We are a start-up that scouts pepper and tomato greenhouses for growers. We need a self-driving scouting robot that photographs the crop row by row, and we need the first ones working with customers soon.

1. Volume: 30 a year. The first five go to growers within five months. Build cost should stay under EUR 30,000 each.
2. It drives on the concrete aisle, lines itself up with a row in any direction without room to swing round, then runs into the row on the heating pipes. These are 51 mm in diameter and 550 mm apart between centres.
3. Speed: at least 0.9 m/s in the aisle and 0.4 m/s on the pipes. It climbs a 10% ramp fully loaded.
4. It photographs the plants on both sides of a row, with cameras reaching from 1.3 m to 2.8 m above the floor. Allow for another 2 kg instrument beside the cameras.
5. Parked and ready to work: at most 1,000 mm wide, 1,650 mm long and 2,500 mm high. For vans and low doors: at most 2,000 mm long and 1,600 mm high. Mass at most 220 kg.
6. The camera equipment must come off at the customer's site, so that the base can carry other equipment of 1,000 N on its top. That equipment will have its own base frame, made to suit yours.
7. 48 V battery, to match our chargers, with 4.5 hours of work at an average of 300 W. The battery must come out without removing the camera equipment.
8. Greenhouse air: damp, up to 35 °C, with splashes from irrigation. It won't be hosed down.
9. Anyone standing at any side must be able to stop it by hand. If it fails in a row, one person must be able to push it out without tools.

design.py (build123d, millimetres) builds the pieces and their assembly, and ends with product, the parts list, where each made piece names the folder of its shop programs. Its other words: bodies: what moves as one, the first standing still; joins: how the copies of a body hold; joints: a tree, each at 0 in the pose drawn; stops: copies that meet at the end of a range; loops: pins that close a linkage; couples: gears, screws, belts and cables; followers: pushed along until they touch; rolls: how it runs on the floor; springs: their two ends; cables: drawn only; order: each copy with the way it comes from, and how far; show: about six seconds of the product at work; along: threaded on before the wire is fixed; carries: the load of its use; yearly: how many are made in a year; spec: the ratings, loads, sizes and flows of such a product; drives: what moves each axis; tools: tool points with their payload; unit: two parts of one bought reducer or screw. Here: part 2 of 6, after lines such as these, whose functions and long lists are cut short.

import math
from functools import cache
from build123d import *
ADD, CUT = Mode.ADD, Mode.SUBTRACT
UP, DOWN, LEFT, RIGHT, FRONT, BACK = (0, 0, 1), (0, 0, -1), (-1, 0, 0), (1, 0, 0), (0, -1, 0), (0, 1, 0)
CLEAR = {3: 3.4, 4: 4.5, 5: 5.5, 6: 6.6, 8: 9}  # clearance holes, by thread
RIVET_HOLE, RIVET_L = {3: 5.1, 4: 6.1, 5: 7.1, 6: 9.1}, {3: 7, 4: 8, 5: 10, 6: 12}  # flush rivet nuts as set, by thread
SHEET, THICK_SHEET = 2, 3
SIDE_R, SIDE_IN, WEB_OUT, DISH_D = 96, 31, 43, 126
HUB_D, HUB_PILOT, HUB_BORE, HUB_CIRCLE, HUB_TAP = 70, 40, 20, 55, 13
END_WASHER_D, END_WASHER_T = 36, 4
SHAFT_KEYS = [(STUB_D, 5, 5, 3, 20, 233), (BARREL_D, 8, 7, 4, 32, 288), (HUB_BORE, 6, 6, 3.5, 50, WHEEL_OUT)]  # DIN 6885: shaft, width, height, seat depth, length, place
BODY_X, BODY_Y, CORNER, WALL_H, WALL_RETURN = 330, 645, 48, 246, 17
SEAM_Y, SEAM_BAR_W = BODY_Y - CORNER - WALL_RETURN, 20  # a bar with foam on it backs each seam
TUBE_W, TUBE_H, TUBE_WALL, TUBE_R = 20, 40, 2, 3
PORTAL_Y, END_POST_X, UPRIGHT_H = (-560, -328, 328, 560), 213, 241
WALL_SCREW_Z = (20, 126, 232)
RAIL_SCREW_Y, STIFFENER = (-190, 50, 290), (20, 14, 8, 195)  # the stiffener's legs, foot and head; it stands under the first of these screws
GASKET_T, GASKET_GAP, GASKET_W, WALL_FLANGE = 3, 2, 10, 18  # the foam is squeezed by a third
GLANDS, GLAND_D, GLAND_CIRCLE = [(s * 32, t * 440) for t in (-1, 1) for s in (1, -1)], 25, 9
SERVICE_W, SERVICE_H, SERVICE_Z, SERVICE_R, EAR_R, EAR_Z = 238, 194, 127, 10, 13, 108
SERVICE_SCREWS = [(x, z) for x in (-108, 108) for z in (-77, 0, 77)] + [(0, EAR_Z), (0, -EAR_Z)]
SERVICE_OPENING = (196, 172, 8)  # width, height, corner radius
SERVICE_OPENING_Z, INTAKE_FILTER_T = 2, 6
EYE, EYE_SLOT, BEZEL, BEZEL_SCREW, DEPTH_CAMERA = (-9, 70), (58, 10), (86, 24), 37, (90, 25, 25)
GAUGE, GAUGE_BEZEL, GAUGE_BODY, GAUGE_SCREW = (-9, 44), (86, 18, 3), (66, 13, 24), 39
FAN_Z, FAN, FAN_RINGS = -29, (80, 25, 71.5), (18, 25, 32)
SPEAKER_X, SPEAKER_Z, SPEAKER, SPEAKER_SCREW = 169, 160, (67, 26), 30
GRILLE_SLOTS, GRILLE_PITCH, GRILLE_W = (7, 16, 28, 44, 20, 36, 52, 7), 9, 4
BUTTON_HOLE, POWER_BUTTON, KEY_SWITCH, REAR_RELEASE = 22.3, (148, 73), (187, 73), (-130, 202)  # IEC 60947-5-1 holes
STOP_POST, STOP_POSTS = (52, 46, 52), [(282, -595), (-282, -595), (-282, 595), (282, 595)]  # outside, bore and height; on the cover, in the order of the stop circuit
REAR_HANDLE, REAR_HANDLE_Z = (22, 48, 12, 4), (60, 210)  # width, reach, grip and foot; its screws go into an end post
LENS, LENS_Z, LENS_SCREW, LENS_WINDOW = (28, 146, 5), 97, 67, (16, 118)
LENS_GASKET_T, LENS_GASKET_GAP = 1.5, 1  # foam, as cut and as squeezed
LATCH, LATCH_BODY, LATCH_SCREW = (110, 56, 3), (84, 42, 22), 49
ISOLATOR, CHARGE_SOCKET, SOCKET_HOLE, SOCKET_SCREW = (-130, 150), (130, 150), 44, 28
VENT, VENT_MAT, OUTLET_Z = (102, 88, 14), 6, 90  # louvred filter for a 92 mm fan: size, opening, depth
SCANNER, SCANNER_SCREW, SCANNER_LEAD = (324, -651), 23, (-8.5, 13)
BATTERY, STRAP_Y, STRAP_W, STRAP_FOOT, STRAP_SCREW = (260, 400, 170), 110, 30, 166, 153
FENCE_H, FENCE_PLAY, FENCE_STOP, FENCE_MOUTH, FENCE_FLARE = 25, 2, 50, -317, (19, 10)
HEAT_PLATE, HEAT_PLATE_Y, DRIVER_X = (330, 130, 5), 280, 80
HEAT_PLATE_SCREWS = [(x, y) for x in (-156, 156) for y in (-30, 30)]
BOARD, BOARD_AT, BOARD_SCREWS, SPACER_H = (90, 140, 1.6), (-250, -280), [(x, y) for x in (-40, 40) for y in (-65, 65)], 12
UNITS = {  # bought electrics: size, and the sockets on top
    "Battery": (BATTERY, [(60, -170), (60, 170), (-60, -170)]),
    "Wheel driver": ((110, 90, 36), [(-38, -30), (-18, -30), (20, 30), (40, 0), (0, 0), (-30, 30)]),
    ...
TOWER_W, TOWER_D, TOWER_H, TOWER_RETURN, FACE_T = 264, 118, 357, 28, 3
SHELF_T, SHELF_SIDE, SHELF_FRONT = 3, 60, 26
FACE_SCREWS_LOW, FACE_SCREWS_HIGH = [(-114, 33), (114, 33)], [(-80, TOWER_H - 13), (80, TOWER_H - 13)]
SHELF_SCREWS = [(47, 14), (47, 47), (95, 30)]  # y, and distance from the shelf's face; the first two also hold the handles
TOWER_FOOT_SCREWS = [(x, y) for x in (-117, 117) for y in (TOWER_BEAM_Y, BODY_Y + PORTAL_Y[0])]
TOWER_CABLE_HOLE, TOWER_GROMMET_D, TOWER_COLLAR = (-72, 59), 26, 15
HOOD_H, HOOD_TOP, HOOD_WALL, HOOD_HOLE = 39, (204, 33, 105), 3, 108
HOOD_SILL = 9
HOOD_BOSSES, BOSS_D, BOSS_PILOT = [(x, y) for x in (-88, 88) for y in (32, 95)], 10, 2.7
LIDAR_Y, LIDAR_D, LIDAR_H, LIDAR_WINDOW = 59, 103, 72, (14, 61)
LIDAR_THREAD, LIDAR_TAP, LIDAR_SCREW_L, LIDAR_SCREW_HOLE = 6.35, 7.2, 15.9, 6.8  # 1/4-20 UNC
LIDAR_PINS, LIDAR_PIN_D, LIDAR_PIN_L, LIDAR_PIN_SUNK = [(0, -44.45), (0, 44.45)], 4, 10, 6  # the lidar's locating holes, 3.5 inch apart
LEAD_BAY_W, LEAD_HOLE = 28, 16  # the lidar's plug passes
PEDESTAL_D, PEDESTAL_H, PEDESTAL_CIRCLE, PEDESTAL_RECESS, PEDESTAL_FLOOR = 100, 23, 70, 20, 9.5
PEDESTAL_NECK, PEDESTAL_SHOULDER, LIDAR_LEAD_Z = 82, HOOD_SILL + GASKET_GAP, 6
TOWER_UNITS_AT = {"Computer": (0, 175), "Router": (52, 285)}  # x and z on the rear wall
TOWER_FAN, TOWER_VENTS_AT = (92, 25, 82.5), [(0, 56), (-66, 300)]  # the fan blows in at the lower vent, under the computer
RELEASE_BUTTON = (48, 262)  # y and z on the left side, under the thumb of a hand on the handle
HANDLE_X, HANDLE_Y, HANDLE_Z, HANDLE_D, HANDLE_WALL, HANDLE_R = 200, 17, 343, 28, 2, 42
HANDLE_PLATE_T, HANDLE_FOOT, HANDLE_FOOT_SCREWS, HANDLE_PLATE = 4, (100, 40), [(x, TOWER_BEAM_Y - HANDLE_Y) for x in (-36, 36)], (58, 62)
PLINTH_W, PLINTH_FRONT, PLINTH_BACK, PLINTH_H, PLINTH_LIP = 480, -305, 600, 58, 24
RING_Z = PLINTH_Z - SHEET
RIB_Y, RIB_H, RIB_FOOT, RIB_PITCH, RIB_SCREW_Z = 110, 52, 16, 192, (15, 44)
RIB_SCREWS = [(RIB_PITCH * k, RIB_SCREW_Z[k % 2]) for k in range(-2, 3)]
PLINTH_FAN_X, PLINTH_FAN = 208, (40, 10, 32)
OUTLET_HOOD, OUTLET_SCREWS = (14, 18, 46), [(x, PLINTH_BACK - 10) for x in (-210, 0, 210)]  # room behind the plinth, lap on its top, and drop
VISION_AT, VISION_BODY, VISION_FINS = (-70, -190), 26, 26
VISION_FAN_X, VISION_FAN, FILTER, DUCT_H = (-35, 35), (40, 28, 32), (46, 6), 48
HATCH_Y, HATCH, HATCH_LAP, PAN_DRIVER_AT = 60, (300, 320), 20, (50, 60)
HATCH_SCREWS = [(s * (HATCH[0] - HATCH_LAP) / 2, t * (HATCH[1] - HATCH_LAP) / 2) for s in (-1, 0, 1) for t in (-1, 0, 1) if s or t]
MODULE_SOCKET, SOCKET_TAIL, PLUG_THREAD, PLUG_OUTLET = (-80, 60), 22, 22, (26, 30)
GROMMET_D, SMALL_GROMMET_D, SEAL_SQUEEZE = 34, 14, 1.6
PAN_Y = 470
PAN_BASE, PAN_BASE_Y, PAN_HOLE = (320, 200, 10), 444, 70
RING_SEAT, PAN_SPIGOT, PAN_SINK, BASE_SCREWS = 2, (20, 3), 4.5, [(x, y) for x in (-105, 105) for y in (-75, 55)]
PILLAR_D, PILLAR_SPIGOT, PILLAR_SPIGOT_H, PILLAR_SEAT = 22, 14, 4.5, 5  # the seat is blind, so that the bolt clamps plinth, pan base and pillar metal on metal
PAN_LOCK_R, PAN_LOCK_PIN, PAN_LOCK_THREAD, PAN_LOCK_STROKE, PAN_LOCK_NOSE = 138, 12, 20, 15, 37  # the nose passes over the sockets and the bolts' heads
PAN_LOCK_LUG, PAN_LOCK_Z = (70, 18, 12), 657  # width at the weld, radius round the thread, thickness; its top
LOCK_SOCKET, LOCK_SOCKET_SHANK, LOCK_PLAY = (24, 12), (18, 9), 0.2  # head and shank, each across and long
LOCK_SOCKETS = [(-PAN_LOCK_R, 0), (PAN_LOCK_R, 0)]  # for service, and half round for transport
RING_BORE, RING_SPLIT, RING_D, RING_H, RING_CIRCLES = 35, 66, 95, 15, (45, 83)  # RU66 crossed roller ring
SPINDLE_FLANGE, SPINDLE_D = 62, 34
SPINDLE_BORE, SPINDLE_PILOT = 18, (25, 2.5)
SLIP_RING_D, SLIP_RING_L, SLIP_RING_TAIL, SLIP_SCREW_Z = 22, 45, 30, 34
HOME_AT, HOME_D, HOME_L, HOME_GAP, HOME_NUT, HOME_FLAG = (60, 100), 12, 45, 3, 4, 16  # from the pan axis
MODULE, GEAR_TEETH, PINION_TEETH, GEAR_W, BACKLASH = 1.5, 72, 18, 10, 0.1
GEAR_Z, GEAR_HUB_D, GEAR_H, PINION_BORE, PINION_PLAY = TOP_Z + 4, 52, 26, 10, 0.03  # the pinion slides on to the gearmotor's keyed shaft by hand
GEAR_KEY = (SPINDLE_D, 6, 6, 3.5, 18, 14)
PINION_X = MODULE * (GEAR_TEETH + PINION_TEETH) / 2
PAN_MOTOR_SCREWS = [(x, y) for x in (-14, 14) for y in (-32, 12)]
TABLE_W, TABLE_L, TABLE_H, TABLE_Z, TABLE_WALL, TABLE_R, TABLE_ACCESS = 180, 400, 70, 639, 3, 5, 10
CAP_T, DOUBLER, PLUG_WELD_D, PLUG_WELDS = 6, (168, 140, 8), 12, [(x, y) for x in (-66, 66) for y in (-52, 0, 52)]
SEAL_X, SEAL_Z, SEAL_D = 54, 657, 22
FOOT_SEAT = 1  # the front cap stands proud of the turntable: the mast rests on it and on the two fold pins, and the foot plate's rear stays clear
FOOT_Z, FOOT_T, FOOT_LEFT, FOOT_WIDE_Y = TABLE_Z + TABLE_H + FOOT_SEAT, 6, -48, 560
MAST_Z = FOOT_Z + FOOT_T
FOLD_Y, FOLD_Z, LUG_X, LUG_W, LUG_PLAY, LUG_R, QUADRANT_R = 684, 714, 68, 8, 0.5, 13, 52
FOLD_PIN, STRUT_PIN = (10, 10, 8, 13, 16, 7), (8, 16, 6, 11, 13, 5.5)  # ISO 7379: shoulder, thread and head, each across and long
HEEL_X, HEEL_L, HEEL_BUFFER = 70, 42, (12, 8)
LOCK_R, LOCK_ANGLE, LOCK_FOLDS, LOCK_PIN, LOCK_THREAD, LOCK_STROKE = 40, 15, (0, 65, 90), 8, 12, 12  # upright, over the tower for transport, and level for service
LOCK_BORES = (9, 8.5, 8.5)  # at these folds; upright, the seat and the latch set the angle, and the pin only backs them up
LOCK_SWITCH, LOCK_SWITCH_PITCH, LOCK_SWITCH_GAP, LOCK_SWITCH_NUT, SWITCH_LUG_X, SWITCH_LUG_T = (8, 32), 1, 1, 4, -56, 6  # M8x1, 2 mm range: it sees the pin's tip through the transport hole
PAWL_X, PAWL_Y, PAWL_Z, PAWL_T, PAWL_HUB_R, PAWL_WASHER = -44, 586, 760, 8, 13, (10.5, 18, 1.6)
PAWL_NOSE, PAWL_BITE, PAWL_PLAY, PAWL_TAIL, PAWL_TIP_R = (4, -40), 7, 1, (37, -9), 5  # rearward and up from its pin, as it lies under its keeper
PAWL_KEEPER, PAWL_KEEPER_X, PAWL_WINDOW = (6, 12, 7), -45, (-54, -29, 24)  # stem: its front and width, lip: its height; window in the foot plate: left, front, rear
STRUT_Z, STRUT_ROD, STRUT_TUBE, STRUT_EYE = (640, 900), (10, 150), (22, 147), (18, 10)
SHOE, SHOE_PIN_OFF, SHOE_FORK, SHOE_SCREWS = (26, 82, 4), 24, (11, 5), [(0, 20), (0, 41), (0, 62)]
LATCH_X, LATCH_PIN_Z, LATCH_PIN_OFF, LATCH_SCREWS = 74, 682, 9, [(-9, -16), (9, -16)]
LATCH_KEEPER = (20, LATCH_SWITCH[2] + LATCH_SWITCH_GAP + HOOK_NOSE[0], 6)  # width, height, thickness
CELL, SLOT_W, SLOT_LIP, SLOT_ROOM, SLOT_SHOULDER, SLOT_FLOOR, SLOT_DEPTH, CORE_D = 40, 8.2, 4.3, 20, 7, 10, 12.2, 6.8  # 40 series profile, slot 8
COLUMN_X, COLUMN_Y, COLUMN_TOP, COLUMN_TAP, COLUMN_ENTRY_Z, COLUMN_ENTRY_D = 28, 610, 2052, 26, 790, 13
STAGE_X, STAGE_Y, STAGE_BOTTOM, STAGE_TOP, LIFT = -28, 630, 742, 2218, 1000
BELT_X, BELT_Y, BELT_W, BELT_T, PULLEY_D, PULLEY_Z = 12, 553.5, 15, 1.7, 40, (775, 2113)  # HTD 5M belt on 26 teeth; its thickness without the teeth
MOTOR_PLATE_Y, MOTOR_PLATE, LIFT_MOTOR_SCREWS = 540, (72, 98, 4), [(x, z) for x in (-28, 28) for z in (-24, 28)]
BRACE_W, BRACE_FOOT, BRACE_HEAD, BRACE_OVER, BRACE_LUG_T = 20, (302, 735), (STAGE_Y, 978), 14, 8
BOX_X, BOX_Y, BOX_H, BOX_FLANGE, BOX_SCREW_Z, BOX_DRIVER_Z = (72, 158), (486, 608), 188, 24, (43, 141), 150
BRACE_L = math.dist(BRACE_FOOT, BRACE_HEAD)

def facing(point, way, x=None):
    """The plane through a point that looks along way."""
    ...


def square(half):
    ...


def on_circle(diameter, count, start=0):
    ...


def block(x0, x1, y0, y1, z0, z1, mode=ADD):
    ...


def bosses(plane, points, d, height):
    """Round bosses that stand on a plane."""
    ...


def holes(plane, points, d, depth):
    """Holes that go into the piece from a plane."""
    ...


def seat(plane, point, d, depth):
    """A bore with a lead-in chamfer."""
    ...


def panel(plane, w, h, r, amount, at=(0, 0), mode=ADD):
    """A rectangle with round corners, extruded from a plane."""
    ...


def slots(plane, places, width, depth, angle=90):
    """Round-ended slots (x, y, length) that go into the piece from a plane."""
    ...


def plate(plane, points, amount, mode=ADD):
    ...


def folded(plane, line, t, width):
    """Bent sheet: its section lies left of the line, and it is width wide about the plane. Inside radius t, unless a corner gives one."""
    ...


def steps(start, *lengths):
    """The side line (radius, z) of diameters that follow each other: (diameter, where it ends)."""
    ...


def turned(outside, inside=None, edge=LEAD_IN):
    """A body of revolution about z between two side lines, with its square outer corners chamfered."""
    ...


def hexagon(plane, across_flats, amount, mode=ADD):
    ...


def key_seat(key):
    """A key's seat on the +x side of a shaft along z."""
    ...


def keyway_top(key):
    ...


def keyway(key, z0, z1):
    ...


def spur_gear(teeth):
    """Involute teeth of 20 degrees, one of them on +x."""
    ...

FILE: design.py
def make_wheel_hub():
    pilot = HUB_PILOT - 0.04
    with BuildPart() as piece:
        turned(steps(-WEB_OUT, (pilot, -SIDE_IN), (HUB_D, SIDE_IN), (pilot, WEB_OUT)), steps(-WEB_OUT, (HUB_BORE, WEB_OUT)))
        keyway(SHAFT_KEYS[2], -WEB_OUT, WEB_OUT)
        for way in (1, -1):
            holes(facing((0, 0, way * SIDE_IN), (0, 0, way), RIGHT), on_circle(HUB_CIRCLE, 4, 45), 6, HUB_TAP + 4)
    return piece.part


def make_wheel_washer():
    return make_ring(CLEAR[8], END_WASHER_D, END_WASHER_T)


# ---------------------------------------------------------------- body: a wall's outside is y = 0, the deck z = 0

WALL = Plane.XZ
WINGS = [facing((s * (BODY_X - CORNER / 2), CORNER / 2, 0), (s, -1, 0), (1, s, 0)) for s in (1, -1)]


def end_wall():
    """What the front and the rear wall share: cut corners with a light each."""
    side = [(BODY_X - CORNER, 0), (BODY_X, CORNER), (BODY_X, CORNER + WALL_RETURN)]
    folded(Plane.XY.offset((WALL_H + GASKET_GAP) / 2), [(-x, y) for x, y in side[::-1]] + side, SHEET, WALL_H - GASKET_GAP)
    holes(WALL, [(s * END_POST_X, z) for s in (1, -1) for z in WALL_SCREW_Z[::2]], CLEAR[4], SHEET)
    for wing in WINGS:
        holes(wing, [(0, LENS_Z - LENS_SCREW), (0, LENS_Z + LENS_SCREW)], CLEAR[3], SHEET)
        panel(wing, *LENS_WINDOW, 3, -SHEET, (0, LENS_Z), CUT)
    holes(WINGS[0], [SCANNER_LEAD], SMALL_GROMMET_D, SHEET)


def camera_window(plane, x, y):
    slots(plane, [(x, y, EYE_SLOT[0] + 4)], EYE_SLOT[1] + 4, SHEET, 0)
    holes(plane, [(x - BEZEL_SCREW, y), (x + BEZEL_SCREW, y)], CLEAR[3], SHEET)


def vent_opening(plane, at, screw_hole=RIVET_HOLE[4]):
    holes(plane, [at], VENT[1], SHEET)
    holes(plane, [(at[0] + u, at[1] + v) for u, v in square(TOWER_FAN[2] / 2)], screw_hole, SHEET)


def make_front_wall():
    middle = (len(GRILLE_SLOTS) - 1) / 2
    with BuildPart() as piece:
        end_wall()
        panel(WALL, *SERVICE_OPENING, -SHEET, (0, SERVICE_Z + SERVICE_OPENING_Z), CUT)
        holes(WALL, [(x, SERVICE_Z + z) for x, z in SERVICE_SCREWS], RIVET_HOLE[4], SHEET)
        holes(WALL, [POWER_BUTTON, KEY_SWITCH], BUTTON_HOLE, SHEET)
        for s in (1, -1):
            slots(WALL, [(s * (SPEAKER_X + (k - middle) * GRILLE_PITCH), SPEAKER_Z, length) for k, length in enumerate(GRILLE_SLOTS)], GRILLE_W, SHEET)
            holes(WALL, [(s * SPEAKER_X + x, SPEAKER_Z + z) for x, z in square(SPEAKER_SCREW)], CLEAR[3], SHEET)
    return piece.part


def make_rear_wall():
    with BuildPart() as piece:
        end_wall()
        camera_window(WALL, EYE[0], SERVICE_Z + EYE[1])
        vent_opening(WALL, (0, OUTLET_Z))
        holes(WALL, [REAR_RELEASE], BUTTON_HOLE, SHEET)
        holes(WALL, [(END_POST_X, z) for z in REAR_HANDLE_Z], CLEAR[5], SHEET)
        for x, z in (ISOLATOR, CHARGE_SOCKET):
            holes(WALL, [(x, z)], SOCKET_HOLE, SHEET)
            holes(WALL, [(x + u, z + v) for u, v in square(SOCKET_SCREW)], RIVET_HOLE[4], SHEET)
    return piece.part


SIDE_SCREWS = [(y, z) for y in PORTAL_Y for z in (WALL_SCREW_Z if abs(y) == PORTAL_Y[-1] else WALL_SCREW_Z[::2])]
RAIL_SCREWS, STIFFENER_SCREWS = [(y, WALL_SCREW_Z[-1]) for y in RAIL_SCREW_Y], [(RAIL_SCREW_Y[0], z) for z in WALL_SCREW_Z[:2]]


def make_side_wall():
    with BuildPart() as piece:
        folded(Plane.YZ, [(WALL_FLANGE, WALL_H), (0, WALL_H), (0, GASKET_GAP)], SHEET, 2 * (SEAM_Y - 0.5))
        holes(WALL, SIDE_SCREWS + RAIL_SCREWS + STIFFENER_SCREWS, CLEAR[4], SHEET)
        panel(WALL, LATCH_BODY[0] + 0.6, LATCH_BODY[1] + 0.6, 3, -SHEET, (0, SERVICE_Z), CUT)
        holes(WALL, [(-LATCH_SCREW, SERVICE_Z), (LATCH_SCREW, SERVICE_Z)], RIVET_HOLE[3], SHEET)
    return piece.part


def make_wall_stiffener():
    """From the inside of the side wall, at its screws; it comes off with the wall."""
    w, depth, z0, z1 = STIFFENER
    with BuildPart() as piece:
        folded(Plane.XY.offset((z0 + z1) / 2), [(-w / 2, 0), (w / 2 + 2 * SHEET, 0), (w / 2 + 2 * SHEET, depth)], SHEET, z1 - z0)
        holes(WALL, [(0, z) for _, z in STIFFENER_SCREWS], RIVET_HOLE[4], SHEET)
    return piece.part


def service_blank(t):
    """What the service plate and its gasket share: the outline with two ears, and the screw holes."""
    with BuildSketch() as outline:
        RectangleRounded(SERVICE_W, SERVICE_H, SERVICE_R)
        SlotOverall(2 * EAR_Z + 2 * EAR_R - 4, 2 * EAR_R, rotation=90)
        fillet([v for v in outline.vertices() if abs(abs(v.Y) - SERVICE_H / 2) < 0.01 and abs(v.X) < 2 * EAR_R], 8)
    extrude(outline.sketch, -t)
    holes(Plane.XY, SERVICE_SCREWS, CLEAR[4], t)


def make_service_gasket():
    with BuildPart() as piece:
        service_blank(GASKET_T)
        panel(Plane.XY, *SERVICE_OPENING, -GASKET_T, (0, SERVICE_OPENING_Z), CUT)
    return piece.part


def make_service_plate():
    with BuildPart() as piece:
        service_blank(SHEET)
        camera_window(Plane.XY, *EYE)
        panel(Plane.XY, GAUGE_BODY[0] + 0.6, GAUGE_BODY[1] + 0.6, 1, -SHEET, GAUGE, CUT)
        holes(Plane.XY, [(GAUGE[0] + x, GAUGE[1]) for x in (-GAUGE_SCREW, GAUGE_SCREW)], RIVET_HOLE[3], SHEET)
        fan_grille(Plane.XY.shift_origin((0, FAN_Z, 0)), FAN_RINGS, 4.5, FAN, 4)
    return piece.part


def fan_grille(plane, radii, width, fan, screw):
    """Rings of four slots, and the fan's screw holes."""
    with BuildSketch(plane) as rings:
        for r in radii:
            web = math.degrees((width / 2 + 1.2) / r)
            for k in range(4):
                SlotArc(Edge.make_circle(r, start_angle=45 + 90 * k + web, end_angle=135 + 90 * k - web), width)
    extrude(rings.sketch, -SHEET, mode=CUT)
    holes(plane, square(fan[2] / 2), CLEAR[screw], SHEET)


def make_camera_bezel():
    with BuildPart() as piece:
        panel(Plane.XY, *BEZEL, 4, SHEET)
        slots(Plane.XY.offset(SHEET), [(0, 0, EYE_SLOT[0])], EYE_SLOT[1], SHEET, 0)
        holes(Plane.XY.offset(SHEET), [(-BEZEL_SCREW, 0), (BEZEL_SCREW, 0)], CLEAR[3], SHEET)
    return piece.part


def make_light_lens():
    with BuildPart() as piece:
        panel(Plane.XY, *LENS[:2], 3, LENS[2])
        holes(Plane.XY.offset(LENS[2]), [(0, -LENS_SCREW), (0, LENS_SCREW)], CLEAR[3], LENS[2])
    return piece.part


def make_lens_gasket():
    """From the lens's back."""
    with BuildPart() as piece:
        panel(Plane.XY, *LENS[:2], 3, -LENS_GASKET_T)
        panel(Plane.XY, *LENS_WINDOW, 3, -LENS_GASKET_T, mode=CUT)
        holes(Plane.XY, [(0, -LENS_SCREW), (0, LENS_SCREW)], CLEAR[3], LENS_GASKET_T)
    return piece.part


def body_outline(inset):
    x, y, cut = BODY_X - inset, BODY_Y - inset, CORNER - inset * (2 - math.sqrt(2))
    half = [(x - cut, -y, 4), (x, cut - y, 4), (x, y - cut, 4), (x - cut, y, 4)]
    return half + [(-a, -b, r) for a, b, r in half]


def make_cover_gasket():
    with BuildPart() as piece:
        plate(Plane.XY, body_outline(0), -GASKET_T)
        plate(Plane.XY, body_outline(GASKET_W), -GASKET_T, CUT)
    return piece.part


def sill(x0, x1, y0, y1):
    """A length of the foam strip that the walls stand on, notched round the uprights."""
    plate(Plane.XY, body_outline(0), GASKET_T)
    plate(Plane.XY, body_outline(GASKET_W), GASKET_T, CUT)
    with Locations(*spots("Upright")):
        Box(TUBE_W, TUBE_W, 4 * GASKET_T, mode=CUT)
    block(x0, x1, y0, y1, 0, GASKET_T, Mode.INTERSECT)


def make_end_sill():
    with BuildPart() as piece:
        sill(-BODY_X, BODY_X, -BODY_Y, -SEAM_Y)
    return piece.part


def make_side_sill():
    with BuildPart() as piece:
        sill(0, BODY_X, -SEAM_Y, SEAM_Y)
    return piece.part


def make_top_cover():
    with BuildPart() as piece:
        plate(Plane.XY, body_outline(0), -THICK_SHEET)
        holes(Plane.XY, spots("Cover screw", "Tower foot screw", "Handle foot screw"), CLEAR[5], THICK_SHEET)
        holes(Plane.XY, spots("Clamp screw"), RIVET_HOLE[5], THICK_SHEET)
        holes(Plane.XY, spots("Plinth bolt"), CLEAR[8], THICK_SHEET)
        holes(Plane.XY, spots("Slip ring seal"), GROMMET_D, THICK_SHEET)
        holes(Plane.XY, [MODULE_SOCKET], GLAND_D + 0.5, THICK_SHEET)
        holes(Plane.XY, spots("Tower grommet"), TOWER_GROMMET_D, THICK_SHEET)
        holes(Plane.XY, STOP_POSTS, STOP_POST[1], THICK_SHEET)
    return piece.part


def make_stop_post():
    """Welded to the cover all round. It lifts the stop button to its height, and the contact block goes in from below."""
    d, bore, height = STOP_POST
    with BuildPart() as piece:
        turned(steps(0, (d, height)))
        holes(facing((0, 0, 0), DOWN, RIGHT), [(0, 0)], bore, height - SHEET)
        holes(Plane.XY.offset(height), [(0, 0)], BUTTON_HOLE, SHEET)
    return piece.part


def make_rear_handle():
    """From the wall, midway between its screws; y is up."""
    (w, reach, grip, t), half = REAR_HANDLE, (REAR_HANDLE_Z[1] - REAR_HANDLE_Z[0]) / 2
    room, leg, foot = half - 23, half - 10, half + 9
    side = [(room, reach - grip, 4), (room, 0), (foot, 0), (foot, t), (leg, t), (leg, reach, grip)]
    with BuildPart() as piece:
        plate(Plane.YZ.offset(-w / 2), side + [(-p[0], *p[1:]) for p in side[::-1]], w)
        holes(Plane.XY.offset(t), [(0, -half), (0, half)], CLEAR[5], t)
    return piece.part


def make_battery_strap():
    x, top = BATTERY[0] / 2 + FENCE_PLAY, BATTERY[2]
    with BuildPart() as piece:
        folded(Plane.XZ, [(-STRAP_FOOT, 0), (-x, 0), (-x, top), (x, top), (x, 0), (STRAP_FOOT, 0)], SHEET, STRAP_W)
        holes(Plane.XY.offset(SHEET), [(-STRAP_SCREW, 0), (STRAP_SCREW, 0)], CLEAR[6], SHEET)
    return piece.part


def make_heat_plate():
    with BuildPart() as piece:
        panel(Plane.XY, *HEAT_PLATE[:2], 5, HEAT_PLATE[2])
        top = Plane.XY.offset(HEAT_PLATE[2])
        holes(top, HEAT_PLATE_SCREWS, CLEAR[5], HEAT_PLATE[2])
        holes(top, [(s * DRIVER_X + x, y) for s in (1, -1) for x, y in ears("Wheel driver")], 4, HEAT_PLATE[2])
    return piece.part


def make_controller_board():
    with BuildPart() as piece:
        panel(Plane.XY, *BOARD[:2], 3, BOARD[2])
        holes(Plane.XY.offset(BOARD[2]), BOARD_SCREWS, 3.2, BOARD[2])
    return piece.part


# ---------------------------------------------------------------- tower: from the middle of its front, on the cover


def make_tower_shell():
    x = TOWER_W / 2
    side = [(x - TOWER_RETURN, FACE_T), (x, FACE_T), (x, TOWER_D)]
    rear = Plane.XZ.offset(SHEET - TOWER_D)
    with BuildPart() as piece:
        folded(Plane.XY.offset(TOWER_H / 2), side + [(-a, b) for a, b in side[::-1]], SHEET, TOWER_H)
        holes(Plane.XZ.offset(-FACE_T), FACE_SCREWS_LOW, RIVET_HOLE[4], SHEET)
        holes(Plane.YZ.offset(x), [(y, z) for y, drop in SHELF_SCREWS for z in (drop, TOWER_H - drop)], CLEAR[5], TOWER_W)
        holes(Plane.YZ.offset(SHEET - x), [RELEASE_BUTTON], BUTTON_HOLE, SHEET)
        holes(rear, [(a + u, b + v) for name, (a, b) in TOWER_UNITS_AT.items() for u, v in ears(name)], CLEAR[4], SHEET)
        vent_opening(rear, TOWER_VENTS_AT[0], CLEAR[4])
        vent_opening(rear, TOWER_VENTS_AT[1])
    return piece.part


def make_tower_shelf():
    """Floor of the tower as it stands here; turned over, the shelf for the lidar."""
    x, bend, back = TOWER_W / 2 - SHEET, 2 * SHELF_T, TOWER_D - SHEET - 3
    front, lip = FACE_T + bend + 1, 2 * (TOWER_W / 2 - TOWER_RETURN - 2)
    top = Plane.XY.offset(SHELF_T)
    with BuildPart() as piece:
        folded(Plane.XZ.offset(-(front + back) / 2), [(-x, SHELF_SIDE), (-x, 0), (x, 0), (x, SHELF_SIDE)], SHELF_T, back - front)
        folded(Plane.YZ, [(FACE_T, SHELF_FRONT), (FACE_T, 0), (back, 0)], SHELF_T, lip)
        holes(Plane.YZ.offset(x), SHELF_SCREWS, RIVET_HOLE[5], 2 * x)
        holes(Plane.XZ.offset(-FACE_T), [(u, TOWER_H - z) for u, z in FACE_SCREWS_HIGH], RIVET_HOLE[4], SHELF_T)
        holes(top, TOWER_FOOT_SCREWS, CLEAR[5], SHELF_T)
        holes(top, [(u, LIDAR_Y + v) for u, v in on_circle(PEDESTAL_CIRCLE, 4, 45)], CLEAR[4], SHELF_T)
        holes(top, HOOD_BOSSES, 3.9, SHELF_T)
        holes(top, [TOWER_CABLE_HOLE], GROMMET_D, SHELF_T)
    return piece.part


def make_tower_face():
    with BuildPart() as piece:
        panel(Plane.XY, TOWER_W, TOWER_H, 2, -FACE_T, (0, TOWER_H / 2))
        holes(Plane.XY, FACE_SCREWS_LOW + FACE_SCREWS_HIGH, 5, FACE_T)
    return piece.part


def hood_body(wall):
    """The hood's four slopes, so far inside its skin."""
    w, y0, y1 = HOOD_TOP
    rise = (HOOD_H - wall) / HOOD_H
    w, y0, y1 = TOWER_W + (w - TOWER_W) * rise, y0 * rise, TOWER_D + (y1 - TOWER_D) * rise
    inset = 1.3 * wall
    with BuildPart() as body:
        for z, width, a, b in ((0, TOWER_W, 0, TOWER_D), (HOOD_H - wall, w, y0, y1)):
            with BuildSketch(Plane.XY.offset(z)):
                with Locations((0, (a + b) / 2)):
                    RectangleRounded(width - 2 * inset, b - a - 2 * inset, 5)
        loft(ruled=True)
    return body.part


def hood_well(wall, mode):
    """The lidar's well and the bay for its lead, with so much wall round them. They drain to the front."""
    reach = -TOWER_CABLE_HOLE[0]
    with BuildSketch(Plane.XY.offset(HOOD_SILL - wall)) as outline:
        SlotCenterToCenter(2 * LIDAR_Y, HOOD_HOLE + 2 * wall, rotation=90)
        with Locations((reach / 2, LIDAR_Y)):
            SlotCenterToCenter(reach, LEAD_BAY_W + 2 * wall)
    extrude(outline.sketch, HOOD_H, mode=mode)


def make_hood():
    with BuildPart() as piece:
        add(hood_body(0))
        add(hood_body(HOOD_WALL), mode=CUT)
        bosses(Plane.XY, HOOD_BOSSES, BOSS_D, HOOD_H)
        hood_well(HOOD_WALL, ADD)
        add(hood_body(0), mode=Mode.INTERSECT)
        hood_well(0, CUT)
        holes(Plane.XY.offset(HOOD_SILL), [(0, LIDAR_Y)], PEDESTAL_NECK + 1, HOOD_SILL)
        holes(Plane.XY.offset(HOOD_SILL), [(-TOWER_CABLE_HOLE[0], LIDAR_Y)], LEAD_HOLE, HOOD_WALL)
        holes(Plane.XY.offset(12), HOOD_BOSSES, BOSS_PILOT, 12)
    return piece.part


def make_lidar_pedestal():
    with BuildPart() as piece:
        turned(steps(0, (PEDESTAL_NECK, PEDESTAL_SHOULDER), (PEDESTAL_D, PEDESTAL_H)))
        holes(facing((0, 0, 0), DOWN, RIGHT), [(0, 0)], LIDAR_SCREW_HOLE, PEDESTAL_H)
        holes(facing((0, 0, 0), DOWN, RIGHT), [(0, 0)], PEDESTAL_RECESS, PEDESTAL_H - PEDESTAL_FLOOR)
        holes(facing((0, 0, 0), DOWN, RIGHT), on_circle(PEDESTAL_CIRCLE, 4, 45), 4, 12)
        holes(Plane.XY.offset(PEDESTAL_H), LIDAR_PINS, LIDAR_PIN_D - 0.02, LIDAR_PIN_SUNK)
    return piece.part


def make_pedestal_gasket():
    """The pedestal's shoulder squeezes it onto the floor of the hood's well."""
    return make_ring(PEDESTAL_NECK + 0.4, PEDESTAL_D, GASKET_T)


def make_handle():
    """From its foot; the upper end points to -x."""
    rise, reach = HANDLE_Z - HANDLE_PLATE_T, HANDLE_X - TOWER_W / 2 - HANDLE_PLATE_T
    with BuildPart() as piece:
        with BuildLine(Plane.XZ):
            FilletPolyline((0, 0), (0, rise), (-reach, rise), radius=HANDLE_R)
        with BuildSketch():
            Circle(HANDLE_D / 2)
            Circle(HANDLE_D / 2 - HANDLE_WALL, mode=CUT)
        sweep()
    return piece.part


def make_handle_foot():
    top = Plane.XY.offset(HANDLE_PLATE_T)
    with BuildPart() as piece:
        panel(Plane.XY, *HANDLE_FOOT, 6, HANDLE_PLATE_T, (0, HANDLE_FOOT[1] / 2 - HANDLE_Y))
        holes(top, HANDLE_FOOT_SCREWS, CLEAR[5], HANDLE_PLATE_T)
        holes(top, [(0, 0)], 7, HANDLE_PLATE_T)  # vents the tube for welding
    return piece.part


def make_handle_plate():
    """x from the tower's front, y from its top."""
    with BuildPart() as piece:
        panel(Plane.XY, *HANDLE_PLATE, 6, HANDLE_PLATE_T, (HANDLE_PLATE[0] / 2, 3 - HANDLE_PLATE[1] / 2))
        holes(Plane.XY.offset(HANDLE_PLATE_T), [(y, -drop) for y, drop in SHELF_SCREWS[:2]], CLEAR[5], HANDLE_PLATE_T)
    return piece.part


# ---------------------------------------------------------------- plinth and pan drive: from the pan axis


def about_pan(*names):
    return [(x, y - PAN_Y) for x, y in spots(*names)]


def make_plinth():
    """Its top is z = 0. Air comes in at the vision computer's two fans, and leaves at the rear, under a hood, and through the corner fan."""
    x, y0, y1, bend = PLINTH_W / 2, PLINTH_FRONT - PAN_Y, PLINTH_BACK - PAN_Y, 2 * SHEET
    with BuildPart() as piece:
        folded(Plane.XZ.offset(-(y0 + y1) / 2), [(x, -PLINTH_H), (x, 0), (-x, 0), (-x, -PLINTH_H)], SHEET, y1 - y0 - 2 * bend)
        folded(Plane.YZ, [(y1, -PLINTH_H), (y1, 0), (y0, 0), (y0, SHEET - PLINTH_H), (y0 - PLINTH_LIP, SHEET - PLINTH_H)], SHEET, PLINTH_W - 2 * bend)
        holes(Plane.XY, [(0, 0)], RING_D + 1, SHEET)
        holes(Plane.XY, [HOME_AT], HOME_D + 0.5, SHEET)
        holes(Plane.XY, LOCK_SOCKETS, LOCK_SOCKET[0] + 1, SHEET)
        holes(Plane.XY, BASE_SCREWS, CLEAR[5], SHEET)
        holes(Plane.XY, about_pan("Plinth bolt"), CLEAR[8], SHEET)
        holes(Plane.XY, about_pan("Plinth unit screw"), CLEAR[4], SHEET)
        holes(Plane.XY, about_pan("Outlet screw"), RIVET_HOLE[4], SHEET)
        hatch_opening(Plane.XY.shift_origin((0, HATCH_Y - PAN_Y, 0)), RIVET_HOLE[4], SHEET)
        holes(Plane.YZ.offset(x), [(RIB_Y + y - PAN_Y, -z) for y, z in RIB_SCREWS], CLEAR[4], PLINTH_W)
        fan_grille(facing((PLINTH_FAN_X, y0, -PLINTH_H / 2), FRONT, RIGHT), (9, 15), 3.5, PLINTH_FAN, 3)
        intakes(facing((VISION_AT[0], y0, -PLINTH_H / 2), FRONT, RIGHT))
        slots(facing((0, y1, 0), BACK, LEFT), [(s * u, -PLINTH_H / 2, 30) for s in (1, -1) for u in range(100, 220, 10)], GRILLE_W + 1, SHEET)
    return piece.part


def make_outlet_hood():
    """On the plinth's top. Its lip hangs lower than the slots at the rear, and keeps splashes from above and behind out of them."""
    (room, lap, drop), y = OUTLET_HOOD, PLINTH_BACK - PAN_Y
    with BuildPart() as piece:
        folded(Plane.YZ, [(y + room + SHEET, -drop), (y + room + SHEET, SHEET), (y - lap, SHEET)], SHEET, PLINTH_W - 4 * SHEET)
        holes(Plane.XY.offset(SHEET), about_pan("Outlet screw"), CLEAR[4], SHEET)
    return piece.part


def hatch_opening(plane, screw_hole, depth):
    panel(plane, HATCH[0] - 2 * HATCH_LAP, HATCH[1] - 2 * HATCH_LAP, 8, -depth, mode=CUT)
    holes(plane, HATCH_SCREWS, screw_hole, depth)


def intakes(plane):
    """The openings and screw holes of the vision computer's fans."""
    size, _, pitch = VISION_FAN
    holes(plane, [(x, 0) for x in VISION_FAN_X], size - 4, SHEET)
    holes(plane, [(x + u, v) for x in VISION_FAN_X for u, v in square(pitch / 2)], CLEAR[3], SHEET)


def make_plinth_hatch():
    """From its underside. It opens on the module's plug and the vision computer's sockets, and the pan driver lifts out with it."""
    top = Plane.XY.offset(SHEET)
    with BuildPart() as piece:
        panel(Plane.XY, *HATCH, 8, SHEET)
        holes(top, HATCH_SCREWS + [(PAN_DRIVER_AT[0] + x, PAN_DRIVER_AT[1] + y) for x, y in ears("Axis driver")], CLEAR[4], SHEET)
    return piece.part


def make_hatch_gasket():
    with BuildPart() as piece:
        panel(Plane.XY, *HATCH, 8, -GASKET_T)
        hatch_opening(Plane.XY, CLEAR[4], GASKET_T)
    return piece.part


def make_fan_duct():
    """From the inside of the plinth's front, between the fans. It leads their air through the vision computer's fins."""
    (w, d, _), _ = UNITS["Vision computer"]
    x, reach = w / 2 + 1 + SHEET, VISION_AT[1] + d / 4 - PLINTH_FRONT
    with BuildPart() as piece:
        folded(Plane.XY.offset(-2), [(-x, reach), (-x, 0), (x, 0), (x, reach)], SHEET, DUCT_H)
        intakes(WALL)
    return piece.part


def make_plinth_rib():
    """From the inside of the plinth's right side, and from its top. It stiffens the side and gives it a foot."""
    with BuildPart() as piece:
        folded(Plane.XZ, [(-RIB_FOOT, -PLINTH_H), (0, -PLINTH_H), (0, RIB_H - PLINTH_H)], SHEET, 4 * RIB_PITCH + 24)
        holes(Plane.YZ, [(y, -z) for y, z in RIB_SCREWS], RIVET_HOLE[4], SHEET)
    return piece.part


def make_pan_base():
    """The bearing's register and the seat of the motor's spigot give the gears their centre distance."""
    with BuildPart() as piece:
        panel(Plane.XY, *PAN_BASE[:2], 10, -PAN_BASE[2], (0, PAN_BASE_Y - PAN_Y))
        holes(Plane.XY, [(0, 0)], PAN_HOLE, PAN_BASE[2])
        seat(Plane.XY, (0, 0), RING_D + 0.02, RING_SEAT)
        holes(Plane.XY, [(PINION_X, 0)], PAN_SPIGOT[0], PAN_BASE[2])
        holes(Plane.XY, about_pan("Ring screw"), 4, PAN_BASE[2])
        holes(Plane.XY, about_pan("Pan motor screw"), CLEAR[4], PAN_BASE[2])
        holes(Plane.XY, about_pan("Pan motor screw"), 8, PAN_SINK)
        holes(Plane.XY, BASE_SCREWS, 5, PAN_BASE[2])
        holes(Plane.XY, about_pan("Plinth bolt"), CLEAR[8], PAN_BASE[2])
        for x, y in about_pan("Plinth bolt"):
            seat(facing((x, y, -PAN_BASE[2]), DOWN, RIGHT), (0, 0), PILLAR_SPIGOT, PILLAR_SEAT)
        for spot in LOCK_SOCKETS:
            seat(Plane.XY, spot, LOCK_SOCKET_SHANK[0], PAN_BASE[2])
    return piece.part


def make_pillar():
    height = PLINTH_H - SHEET - PAN_BASE[2]
    with BuildPart() as piece:
        turned(steps(0, (PILLAR_D, height), (PILLAR_SPIGOT + 0.04, height + PILLAR_SPIGOT_H)), steps(0, (CLEAR[8], height + PILLAR_SPIGOT_H)))
    return piece.part


def make_lock_socket():
    """From its shoulder on the pan base. It is open below, so that neither water nor dirt stays in it."""
    (shank, length), bore = LOCK_SOCKET_SHANK, PAN_LOCK_PIN + LOCK_PLAY
    with BuildPart() as piece:
        turned(steps(-length, (shank + 0.04, 0), LOCK_SOCKET), steps(-length, (bore, LOCK_SOCKET[1])))
    return piece.part


def make_pan_lock_lug():
    """From the plunger's axis, at its top; its wide end is welded to the turntable's left side, just above the floor."""
    (w, r, t), root = PAN_LOCK_LUG, PAN_LOCK_R - TABLE_W / 2
    with BuildPart() as piece:
        plate(Plane.XY, [(root, -w / 2), (root, w / 2), (-r, r, r - 2), (-r, -r, r - 2)], -t)
        holes(Plane.XY, [(0, 0)], PAN_LOCK_THREAD, t)
    return piece.part


def make_pan_lock():
    """From the lug's top. Its spring, and the notch in which a quarter turn of the knob keeps the pin up, are left out"""
    bore = PAN_LOCK_PIN + 0.04
    with BuildPart() as piece:
        hexagon(Plane.XY, 24, 8)
        holes(Plane.XY.offset(8), [(0, 0)], bore, 8)
        turned(steps(-PAN_LOCK_NOSE, (PAN_LOCK_THREAD, 0), (18, 18)), steps(-PAN_LOCK_NOSE, (bore, -8 - PAN_LOCK_STROKE), (14.2, -4), (bore, 18)), 0)
    return piece.part


def make_pan_lock_pin():
    """Drawn up, as the robot works."""
    knob = 18 + PAN_LOCK_STROKE
    with BuildPart() as piece:
        turned(steps(-PAN_LOCK_NOSE, (PAN_LOCK_PIN, -8), (14, -4), (PAN_LOCK_PIN, knob), (20, knob + 8), (33, knob + 20)))
    return piece.part


def make_pan_spindle():
    """From its lower end, which takes the slip ring. Its pilot centres the turntable."""
    shoulder, top, (pilot, rise) = RING_Z - RING_SEAT + RING_H - GEAR_Z, TABLE_Z - GEAR_Z, SPINDLE_PILOT
    with BuildPart() as piece:
        turned(steps(0, (SPINDLE_D - 0.03, GEAR_H), (RING_BORE - 0.02, shoulder), (SPINDLE_FLANGE, top), (pilot - 0.1, top + rise)), steps(0, (SLIP_RING_D, SLIP_RING_L), (SPINDLE_BORE, top + rise)))
        holes(Plane.XY.offset(top), on_circle(RING_CIRCLES[0], 8), CLEAR[4], top - shoulder)
        holes(Plane.YZ.offset(RING_BORE / 2), [(0, SLIP_SCREW_Z)], 5, RING_BORE / 2)
        key_seat(GEAR_KEY)
    return piece.part

def make_pan_gear():
    with BuildPart() as piece:
        spur_gear(GEAR_TEETH)
        turned(steps(0, (GEAR_HUB_D, GEAR_H)))
        holes(Plane.XY.offset(GEAR_H), [(0, 0)], SPINDLE_D, GEAR_H)
        seat(Plane.XY.offset(GEAR_H), (0, 0), SPINDLE_D, 1)
        keyway(GEAR_KEY, 0, GEAR_H)
        holes(Plane.YZ.offset(GEAR_HUB_D / 2), [(0, (GEAR_W + GEAR_H) / 2)], 5, GEAR_HUB_D / 2)
    return piece.part


PINION_KEY = (PINION_BORE, 3, 3, 1.8, GEAR_W, GEAR_W / 2)


def make_pan_pinion():
    with BuildPart() as piece:
        spur_gear(PINION_TEETH)
        seat(Plane.XY.offset(GEAR_W), (0, 0), PINION_BORE + PINION_PLAY, GEAR_W)
        keyway(PINION_KEY, 0, GEAR_W)
    return piece.part


def make_pan_motor():
    """From the face that lies under the pan base, on the output's axis."""
    with BuildPart() as piece:
        panel(Plane.XY, 40, 60, 4, -30, (0, -10))
        bosses(Plane.XZ.offset(40), [(0, -16)], 30, 78)
        turned(steps(0, (PAN_SPIGOT[0] - 0.03, PAN_SPIGOT[1])))
        holes(Plane.XY.offset(-8), [(0, 0)], PINION_BORE + 0.06, 22)
        holes(Plane.XY, PAN_MOTOR_SCREWS, 4, 12)
    return piece.part


def make_pan_motor_shaft():
    with BuildPart() as piece:
        turned(steps(0, (PINION_BORE, RING_Z - PAN_BASE[2] - 8.1 - GEAR_Z)))
        block(0, keyway_top(PINION_KEY) - 0.3, -PINION_KEY[1] / 2, PINION_KEY[1] / 2, 0.5, GEAR_W)
    return piece.part


def make_turntable():
    """A length of tube along z, from the pan axis; y is up."""
    length = TABLE_L - 2 * CAP_T
    floor, top = facing((0, -TABLE_H / 2, 0), FRONT, RIGHT), facing((0, TABLE_H / 2, 0), BACK, RIGHT)
    with BuildPart() as piece:
        panel(Plane.XY.offset(-length / 2), TABLE_W, TABLE_H, TABLE_R, length)
        panel(Plane.XY.offset(-length / 2), TABLE_W - 2 * TABLE_WALL, TABLE_H - 2 * TABLE_WALL, TABLE_R - TABLE_WALL, length, mode=CUT)
        holes(floor, [(0, 0)], SPINDLE_PILOT[0], TABLE_WALL)
        holes(floor, on_circle(RING_CIRCLES[0], 8), CLEAR[4], TABLE_WALL)
        holes(floor, PLUG_WELDS, PLUG_WELD_D, TABLE_WALL)
        holes(top, [(0, 0)], SPINDLE_PILOT[0], TABLE_WALL)
        holes(top, on_circle(RING_CIRCLES[0], 8), TABLE_ACCESS, TABLE_WALL)
        holes(top, about_pan("Column screw"), 20, TABLE_WALL)
        slots(top, [(*PAWL_STEM, PAWL_SLOT[0])], PAWL_SLOT[1], TABLE_WALL)
        holes(floor, [(PAWL_STEM[0], -PAWL_STEM[1])], PAWL_T, TABLE_WALL)
    return piece.part


def make_table_doubler():
    """Plug-welded onto the turntable's floor, it leads the mast's moment from the spindle out to the tube's sides."""
    t = DOUBLER[2]
    with BuildPart() as piece:
        panel(Plane.XY, *DOUBLER[:2], 8, t)
        holes(Plane.XY.offset(t), [(0, 0)], SPINDLE_PILOT[0], t)
        holes(Plane.XY.offset(t), on_circle(RING_CIRCLES[0], 8), CLEAR[4], t)
    return piece.part


def make_front_cap():
    """Its top edge is the foot plate's seat; the seam behind it is dressed down to the tube."""
    with BuildPart() as piece:
        panel(Plane.XY, TABLE_W, TABLE_H + FOOT_SEAT, TABLE_R, -CAP_T, (0, FOOT_SEAT / 2))
        holes(Plane.XY, [(LATCH_X + x, LATCH_PIN_Z + z - TABLE_Z - TABLE_H / 2) for x, z in LATCH_SCREWS], 4, CAP_T)
    return piece.part


def make_rear_cap():
    """Its x looks to the left."""
    middle = TABLE_Z + TABLE_H / 2
    with BuildPart() as piece:
        panel(Plane.XY, TABLE_W, TABLE_H, TABLE_R, -CAP_T)
        holes(Plane.XY, [(-SEAL_X, SEAL_Z - middle)], SEAL_D, CAP_T)
        holes(Plane.XY, [(-COLUMN_X, STRUT_Z[0] + z - middle) for _, z in SHOE_SCREWS], 6, CAP_T)
        holes(Plane.XY, [(s * HEEL_X, FOLD_Z - HEEL_L - middle) for s in (1, -1)], 4, CAP_T)
    return piece.part


def make_home_flag():
    """Under the turntable. The home sensor sees it once in a turn."""
    with BuildPart() as piece:
        panel(Plane.XY, HOME_FLAG, HOME_FLAG, 2, -CAP_T)
    return piece.part


# ---------------------------------------------------------------- mast

TABLE_FRONT, TABLE_BACK = PAN_Y - TABLE_L / 2, PAN_Y + TABLE_L / 2
COLUMN_FRONT, STAGE_FRONT = COLUMN_Y - CELL, STAGE_Y - CELL / 2
BELT_BACK = BELT_X - PULLEY_D / 2 - BELT_T  # the smooth side of the run that the stage grips
COLUMN_BACK = COLUMN_Y + CELL
PAWL_LUG_X = PAWL_X + PAWL_T / 2 + PAWL_WASHER[2]
PAWL_STEM, PAWL_SLOT = (PAWL_KEEPER_X, PAWL_Y + PAWL_KEEPER[0] + PAWL_KEEPER[1] / 2 - PAN_Y), (PAWL_KEEPER[1] + PAWL_T + 0.4, PAWL_T + 0.4)  # in the turntable's top
STRUT_ENDS = [Vector(COLUMN_X, y + SHOE_PIN_OFF, z) for y, z in zip((TABLE_BACK, COLUMN_BACK), STRUT_Z)]
STRUT_L = (STRUT_ENDS[1] - STRUT_ENDS[0]).length
LOCK_HOLES = [on_circle(2 * LOCK_R, 1, LOCK_ANGLE + fold)[0] for fold in LOCK_FOLDS]


def table_lug(back):
    """x rearward and y up, from the fold pin; back: the corners of its rear edge."""
    cap = TABLE_BACK - FOLD_Y
    plate(Plane.XY, [(cap, -56), (cap + 6, -56), *back, (cap + 2, LUG_R, 10), (cap + 2, -6), (cap, -8)], LUG_W)
    holes(Plane.XY.offset(LUG_W), [(0, 0)], FOLD_PIN[0] + 0.2, LUG_W)


def make_table_lug():
    with BuildPart() as piece:
        table_lug([(LUG_R, -14, 20), (LUG_R, LUG_R, LUG_R - 1)])
    return piece.part


def make_lock_lug():
    """The left one also carries the fold lock."""
    with BuildPart() as piece:
        table_lug([(QUADRANT_R, -2, 14), (QUADRANT_R, 24, 12), (26, 24, 8), (10, LUG_R, 8)])
        holes(Plane.XY.offset(LUG_W), LOCK_HOLES[:1], LOCK_THREAD, LUG_W)
    return piece.part


def make_foot_lug():
    """A quadrant with the fold lock's holes. Its heel lands on a buffer when the mast lies level."""
    heel, sole, r = TABLE_BACK + HEEL_BUFFER[1] - FOLD_Y, MAST_Z - FOLD_Z, QUADRANT_R
    top = Plane.XY.offset(LUG_W)
    with BuildPart() as piece:
        plate(Plane.XY, [(-70, sole), (-LUG_R, sole, 2), (-LUG_R, -LUG_R, LUG_R - 1), (10, -LUG_R, 6), (17, heel, 6), (r, heel, 3), (r, r, r - 2), (-16, r, 20), (-70, sole + 6)], LUG_W)
        holes(top, [(0, 0)], FOLD_PIN[2], LUG_W)
        for spot, bore in zip(LOCK_HOLES, LOCK_BORES):
            holes(top, [spot], bore, LUG_W)
    return piece.part


def make_shoulder_screw(size):
    """From its shoulder."""
    d, length, thread, thread_l, head, head_h = size
    with BuildPart() as piece:
        turned(steps(-thread_l, (thread, 0), (d - 0.02, length), (head, length + head_h)), edge=0.3)
        hexagon(Plane.XY.offset(length + head_h), d / 2, -4, CUT)
    return piece.part


def make_heel_buffer():
    with BuildPart() as piece:
        turned(steps(-CAP_T, (4, 0), HEEL_BUFFER))
    return piece.part


def make_fold_lock():
    """From the lug's outer face. Its spring is left out"""
    with BuildPart() as piece:
        turned(steps(-LUG_W, (LOCK_THREAD, 0), (14, 28)), steps(-LUG_W, (LOCK_PIN + 0.04, 7), (10.2, 11 + LOCK_STROKE), (LOCK_PIN + 0.04, 28)), 0)
        hexagon(Plane.XY, 17, 6)
        holes(Plane.XY.offset(6), [(0, 0)], LOCK_PIN + 0.04, 6)
    return piece.part


def make_fold_lock_pin():
    with BuildPart() as piece:
        turned(steps(-LUG_W - LOCK_STROKE, (LOCK_PIN, 7), (10, 11), (LOCK_PIN, 28), (15, 36), (25, 46)))
    return piece.part


def make_switch_lug():
    """x rearward and y up, from the fold pin. It holds the lock switch in line with the transport hole."""
    (x, y), sole, back = LOCK_HOLES[1], MAST_Z - FOLD_Z, TABLE_BACK - 2 - FOLD_Y
    with BuildPart() as piece:
        plate(Plane.XY, [(back - 24, sole), (back, sole), (x + 12, y - 8, 8), (x + 12, y + 12, 10), (x - 12, y + 12, 10)], SWITCH_LUG_T)
        holes(Plane.XY.offset(SWITCH_LUG_T), [(x, y)], LOCK_SWITCH[0], SWITCH_LUG_T)
    return piece.part


def make_fold_pawl():
    """x rearward and y up, from its pin. Its heavy front keeps its nose under the keeper and its heel on the foot plate, so that the mast can't be folded.
    Only the lowered stage, which stands on its tail, swings it clear. The nose's ramp rides over the keeper if the mast is raised with the stage out."""
    (tip, top), (x, y), r, sole = PAWL_NOSE, PAWL_TAIL, PAWL_HUB_R, MAST_Z - PAWL_Z
    throat = tip - PAWL_BITE - 2
    hook = [(-38, sole), (-31, sole), (-28, sole + 3), (-19, sole + 3), (-14, top - 8), (tip - 6, top - 8), (tip, top - 3), (tip, top), (throat, top, 1), (throat, -20, 6)]
    tail = [(9, -13, 6), (22, -21, 6), (x + 1, y - 4.5), (x, y), (27, -12, 3), (r - 1, 2)]
    with BuildPart() as piece:
        plate(Plane.XY, hook + tail + [(0, r - 1), (-38, r - 1, 6)], PAWL_T)
        bosses(Plane.XY, [(0, 0)], 2 * r, PAWL_T)
        bosses(Plane.XY, [PAWL_TAIL], 2 * PAWL_TIP_R, PAWL_T)
        holes(Plane.XY.offset(PAWL_T), [(0, 0)], FOLD_PIN[0] + 0.2, PAWL_T)
    return piece.part


def make_pawl_lug():
    """From the pawl's pin."""
    r, sole = PAWL_HUB_R, MAST_Z - PAWL_Z
    with BuildPart() as piece:
        plate(Plane.XY, [(-20, sole), (20, sole), (r - 2, r, r - 4), (2 - r, r, r - 4)], LUG_W)
        holes(Plane.XY.offset(LUG_W), [(0, 0)], FOLD_PIN[2], LUG_W)
    return piece.part


def make_pawl_keeper():
    """From the pawl's pin. It goes through the turntable's top and stands on its floor, and is welded to both."""
    (front, w, h), lip, under, foot = PAWL_KEEPER, PAWL_NOSE[0] - PAWL_BITE, PAWL_NOSE[1] + PAWL_PLAY, TABLE_Z + TABLE_WALL - PAWL_Z
    with BuildPart() as piece:
        plate(Plane.XY, [(front, foot), (front + w, foot), (front + w, under + h, h), (lip + 4, under + h), (lip, under + 3), (lip, under), (front, under, 1)], PAWL_T)
    return piece.part


def strut_eye(z):
    """An eye of the gas spring, whose pin lies along x."""
    d, w = STRUT_EYE
    bosses(Plane.YZ.offset(-w / 2), [(0, z)], d, w)
    holes(Plane.YZ.offset(w / 2), [(0, z)], STRUT_PIN[0] + 0.04, w)


def make_gas_spring():
    """From the eye of its rod, which points down so that the oil damps it."""
    (d, length), neck = STRUT_TUBE, STRUT_L - 14
    with BuildPart() as piece:
        turned(steps(neck - length, (d, neck), (STRUT_ROD[0] - 1, neck + 8)), edge=1)
        holes(facing((0, 0, neck - length), DOWN), [(0, 0)], STRUT_ROD[0] + 0.04, length - 7)
        strut_eye(STRUT_L)
    return piece.part


def make_gas_spring_rod():
    with BuildPart() as piece:
        turned(steps(6, (STRUT_ROD[0] - 1, 14), STRUT_ROD))
        strut_eye(0)
    return piece.part


def make_strut_shoe():
    """From the face that it lies on, under its pin; y is toward the spring."""
    (w, length, t), (gap, cheek) = SHOE, SHOE_FORK
    with BuildPart() as piece:
        panel(Plane.XY, w, length, 3, t, (0, length / 2 - 12))
        for x, bore in ((gap / 2, STRUT_PIN[2]), (-gap / 2 - cheek, STRUT_PIN[0] + 0.04)):
            plate(Plane.YZ.offset(x), [(-11, t), (13, t), (10, SHOE_PIN_OFF + 10, 8), (-10, SHOE_PIN_OFF + 10, 8)], cheek)
            holes(Plane.YZ.offset(x + cheek), [(0, SHOE_PIN_OFF)], bore, cheek)
        holes(Plane.XY.offset(t), SHOE_SCREWS, CLEAR[6], t)
    return piece.part


def make_foot_plate():
    """From the pan axis. The pawl's keeper stands up through its window."""
    x, front, back = TABLE_W / 2 - 2, -TABLE_L / 2, TABLE_L / 2 - 2
    y0, y1, wide = BOX_Y[0] - PAN_Y, BOX_Y[1] - PAN_Y, FOOT_WIDE_Y - PAN_Y
    left, ahead, rear = PAWL_WINDOW
    with BuildPart() as piece:
        plate(Plane.XY, [(FOOT_LEFT, front, 4), (x, front, 4), (x, y0, 4), (BOX_X[1], y0, 4), (BOX_X[1], y1, 4), (x, y1, 4), (x, back, 4), (-x, back, 4), (-x, wide, 4), (FOOT_LEFT, wide - 40, 10)], -FOOT_T)
        holes(Plane.XY, about_pan("Column screw"), CLEAR[8], FOOT_T)
        panel(Plane.XY, PAWL_LUG_X - left, rear - ahead, 3, -FOOT_T, ((left + PAWL_LUG_X) / 2, PAWL_Y + (ahead + rear) / 2 - PAN_Y), CUT)
        holes(Plane.XY, about_pan("Latch switch screw"), 3, FOOT_T)
    return piece.part


def make_latch_keeper():
    """From the foot plate's front edge; y is up. It is welded at its ends, so that the switch lies flat behind it."""
    w, h, t = LATCH_KEEPER
    with BuildPart() as piece:
        plate(Plane.XY, [(-w / 2, 0), (w / 2, 0), (w / 2, h, 2), (-w / 2, h, 2)], -t)
    return piece.part


def make_brace_lug():
    low = MAST_Z - BRACE_FOOT[1]
    with BuildPart() as piece:
        plate(Plane.XY, [(-20, low), (20, low), (11, 13, 9), (-11, 13, 9)], BRACE_LUG_T)
        holes(Plane.XY.offset(BRACE_LUG_T), [(0, 0)], 8, BRACE_LUG_T)
    return piece.part


def make_brace():
    with BuildPart() as piece:
        panel(Plane.XY, BRACE_W, BRACE_W, 1, round(BRACE_L) + 2 * BRACE_OVER)
        holes(Plane.YZ.offset(BRACE_W / 2), [(0, BRACE_OVER), (0, BRACE_OVER + round(BRACE_L))], CLEAR[8], BRACE_W)
    return piece.part


def make_motor_plate():
    """From the lift motor's shaft."""
    w, h, t = MOTOR_PLATE
    low = MAST_Z - PULLEY_Z[0]
    with BuildPart() as piece:
        plate(Plane.XY, [(-w / 2, low), (w / 2, low), (w / 2, low + h, 5), (-w / 2, low + h, 5)], t)
        slots(Plane.XY.offset(t), [(-w / 2, 0, w + 22.3)], 22.3, t, 0)
        holes(Plane.XY.offset(t), LIFT_MOTOR_SCREWS, CLEAR[4], t)
    return piece.part
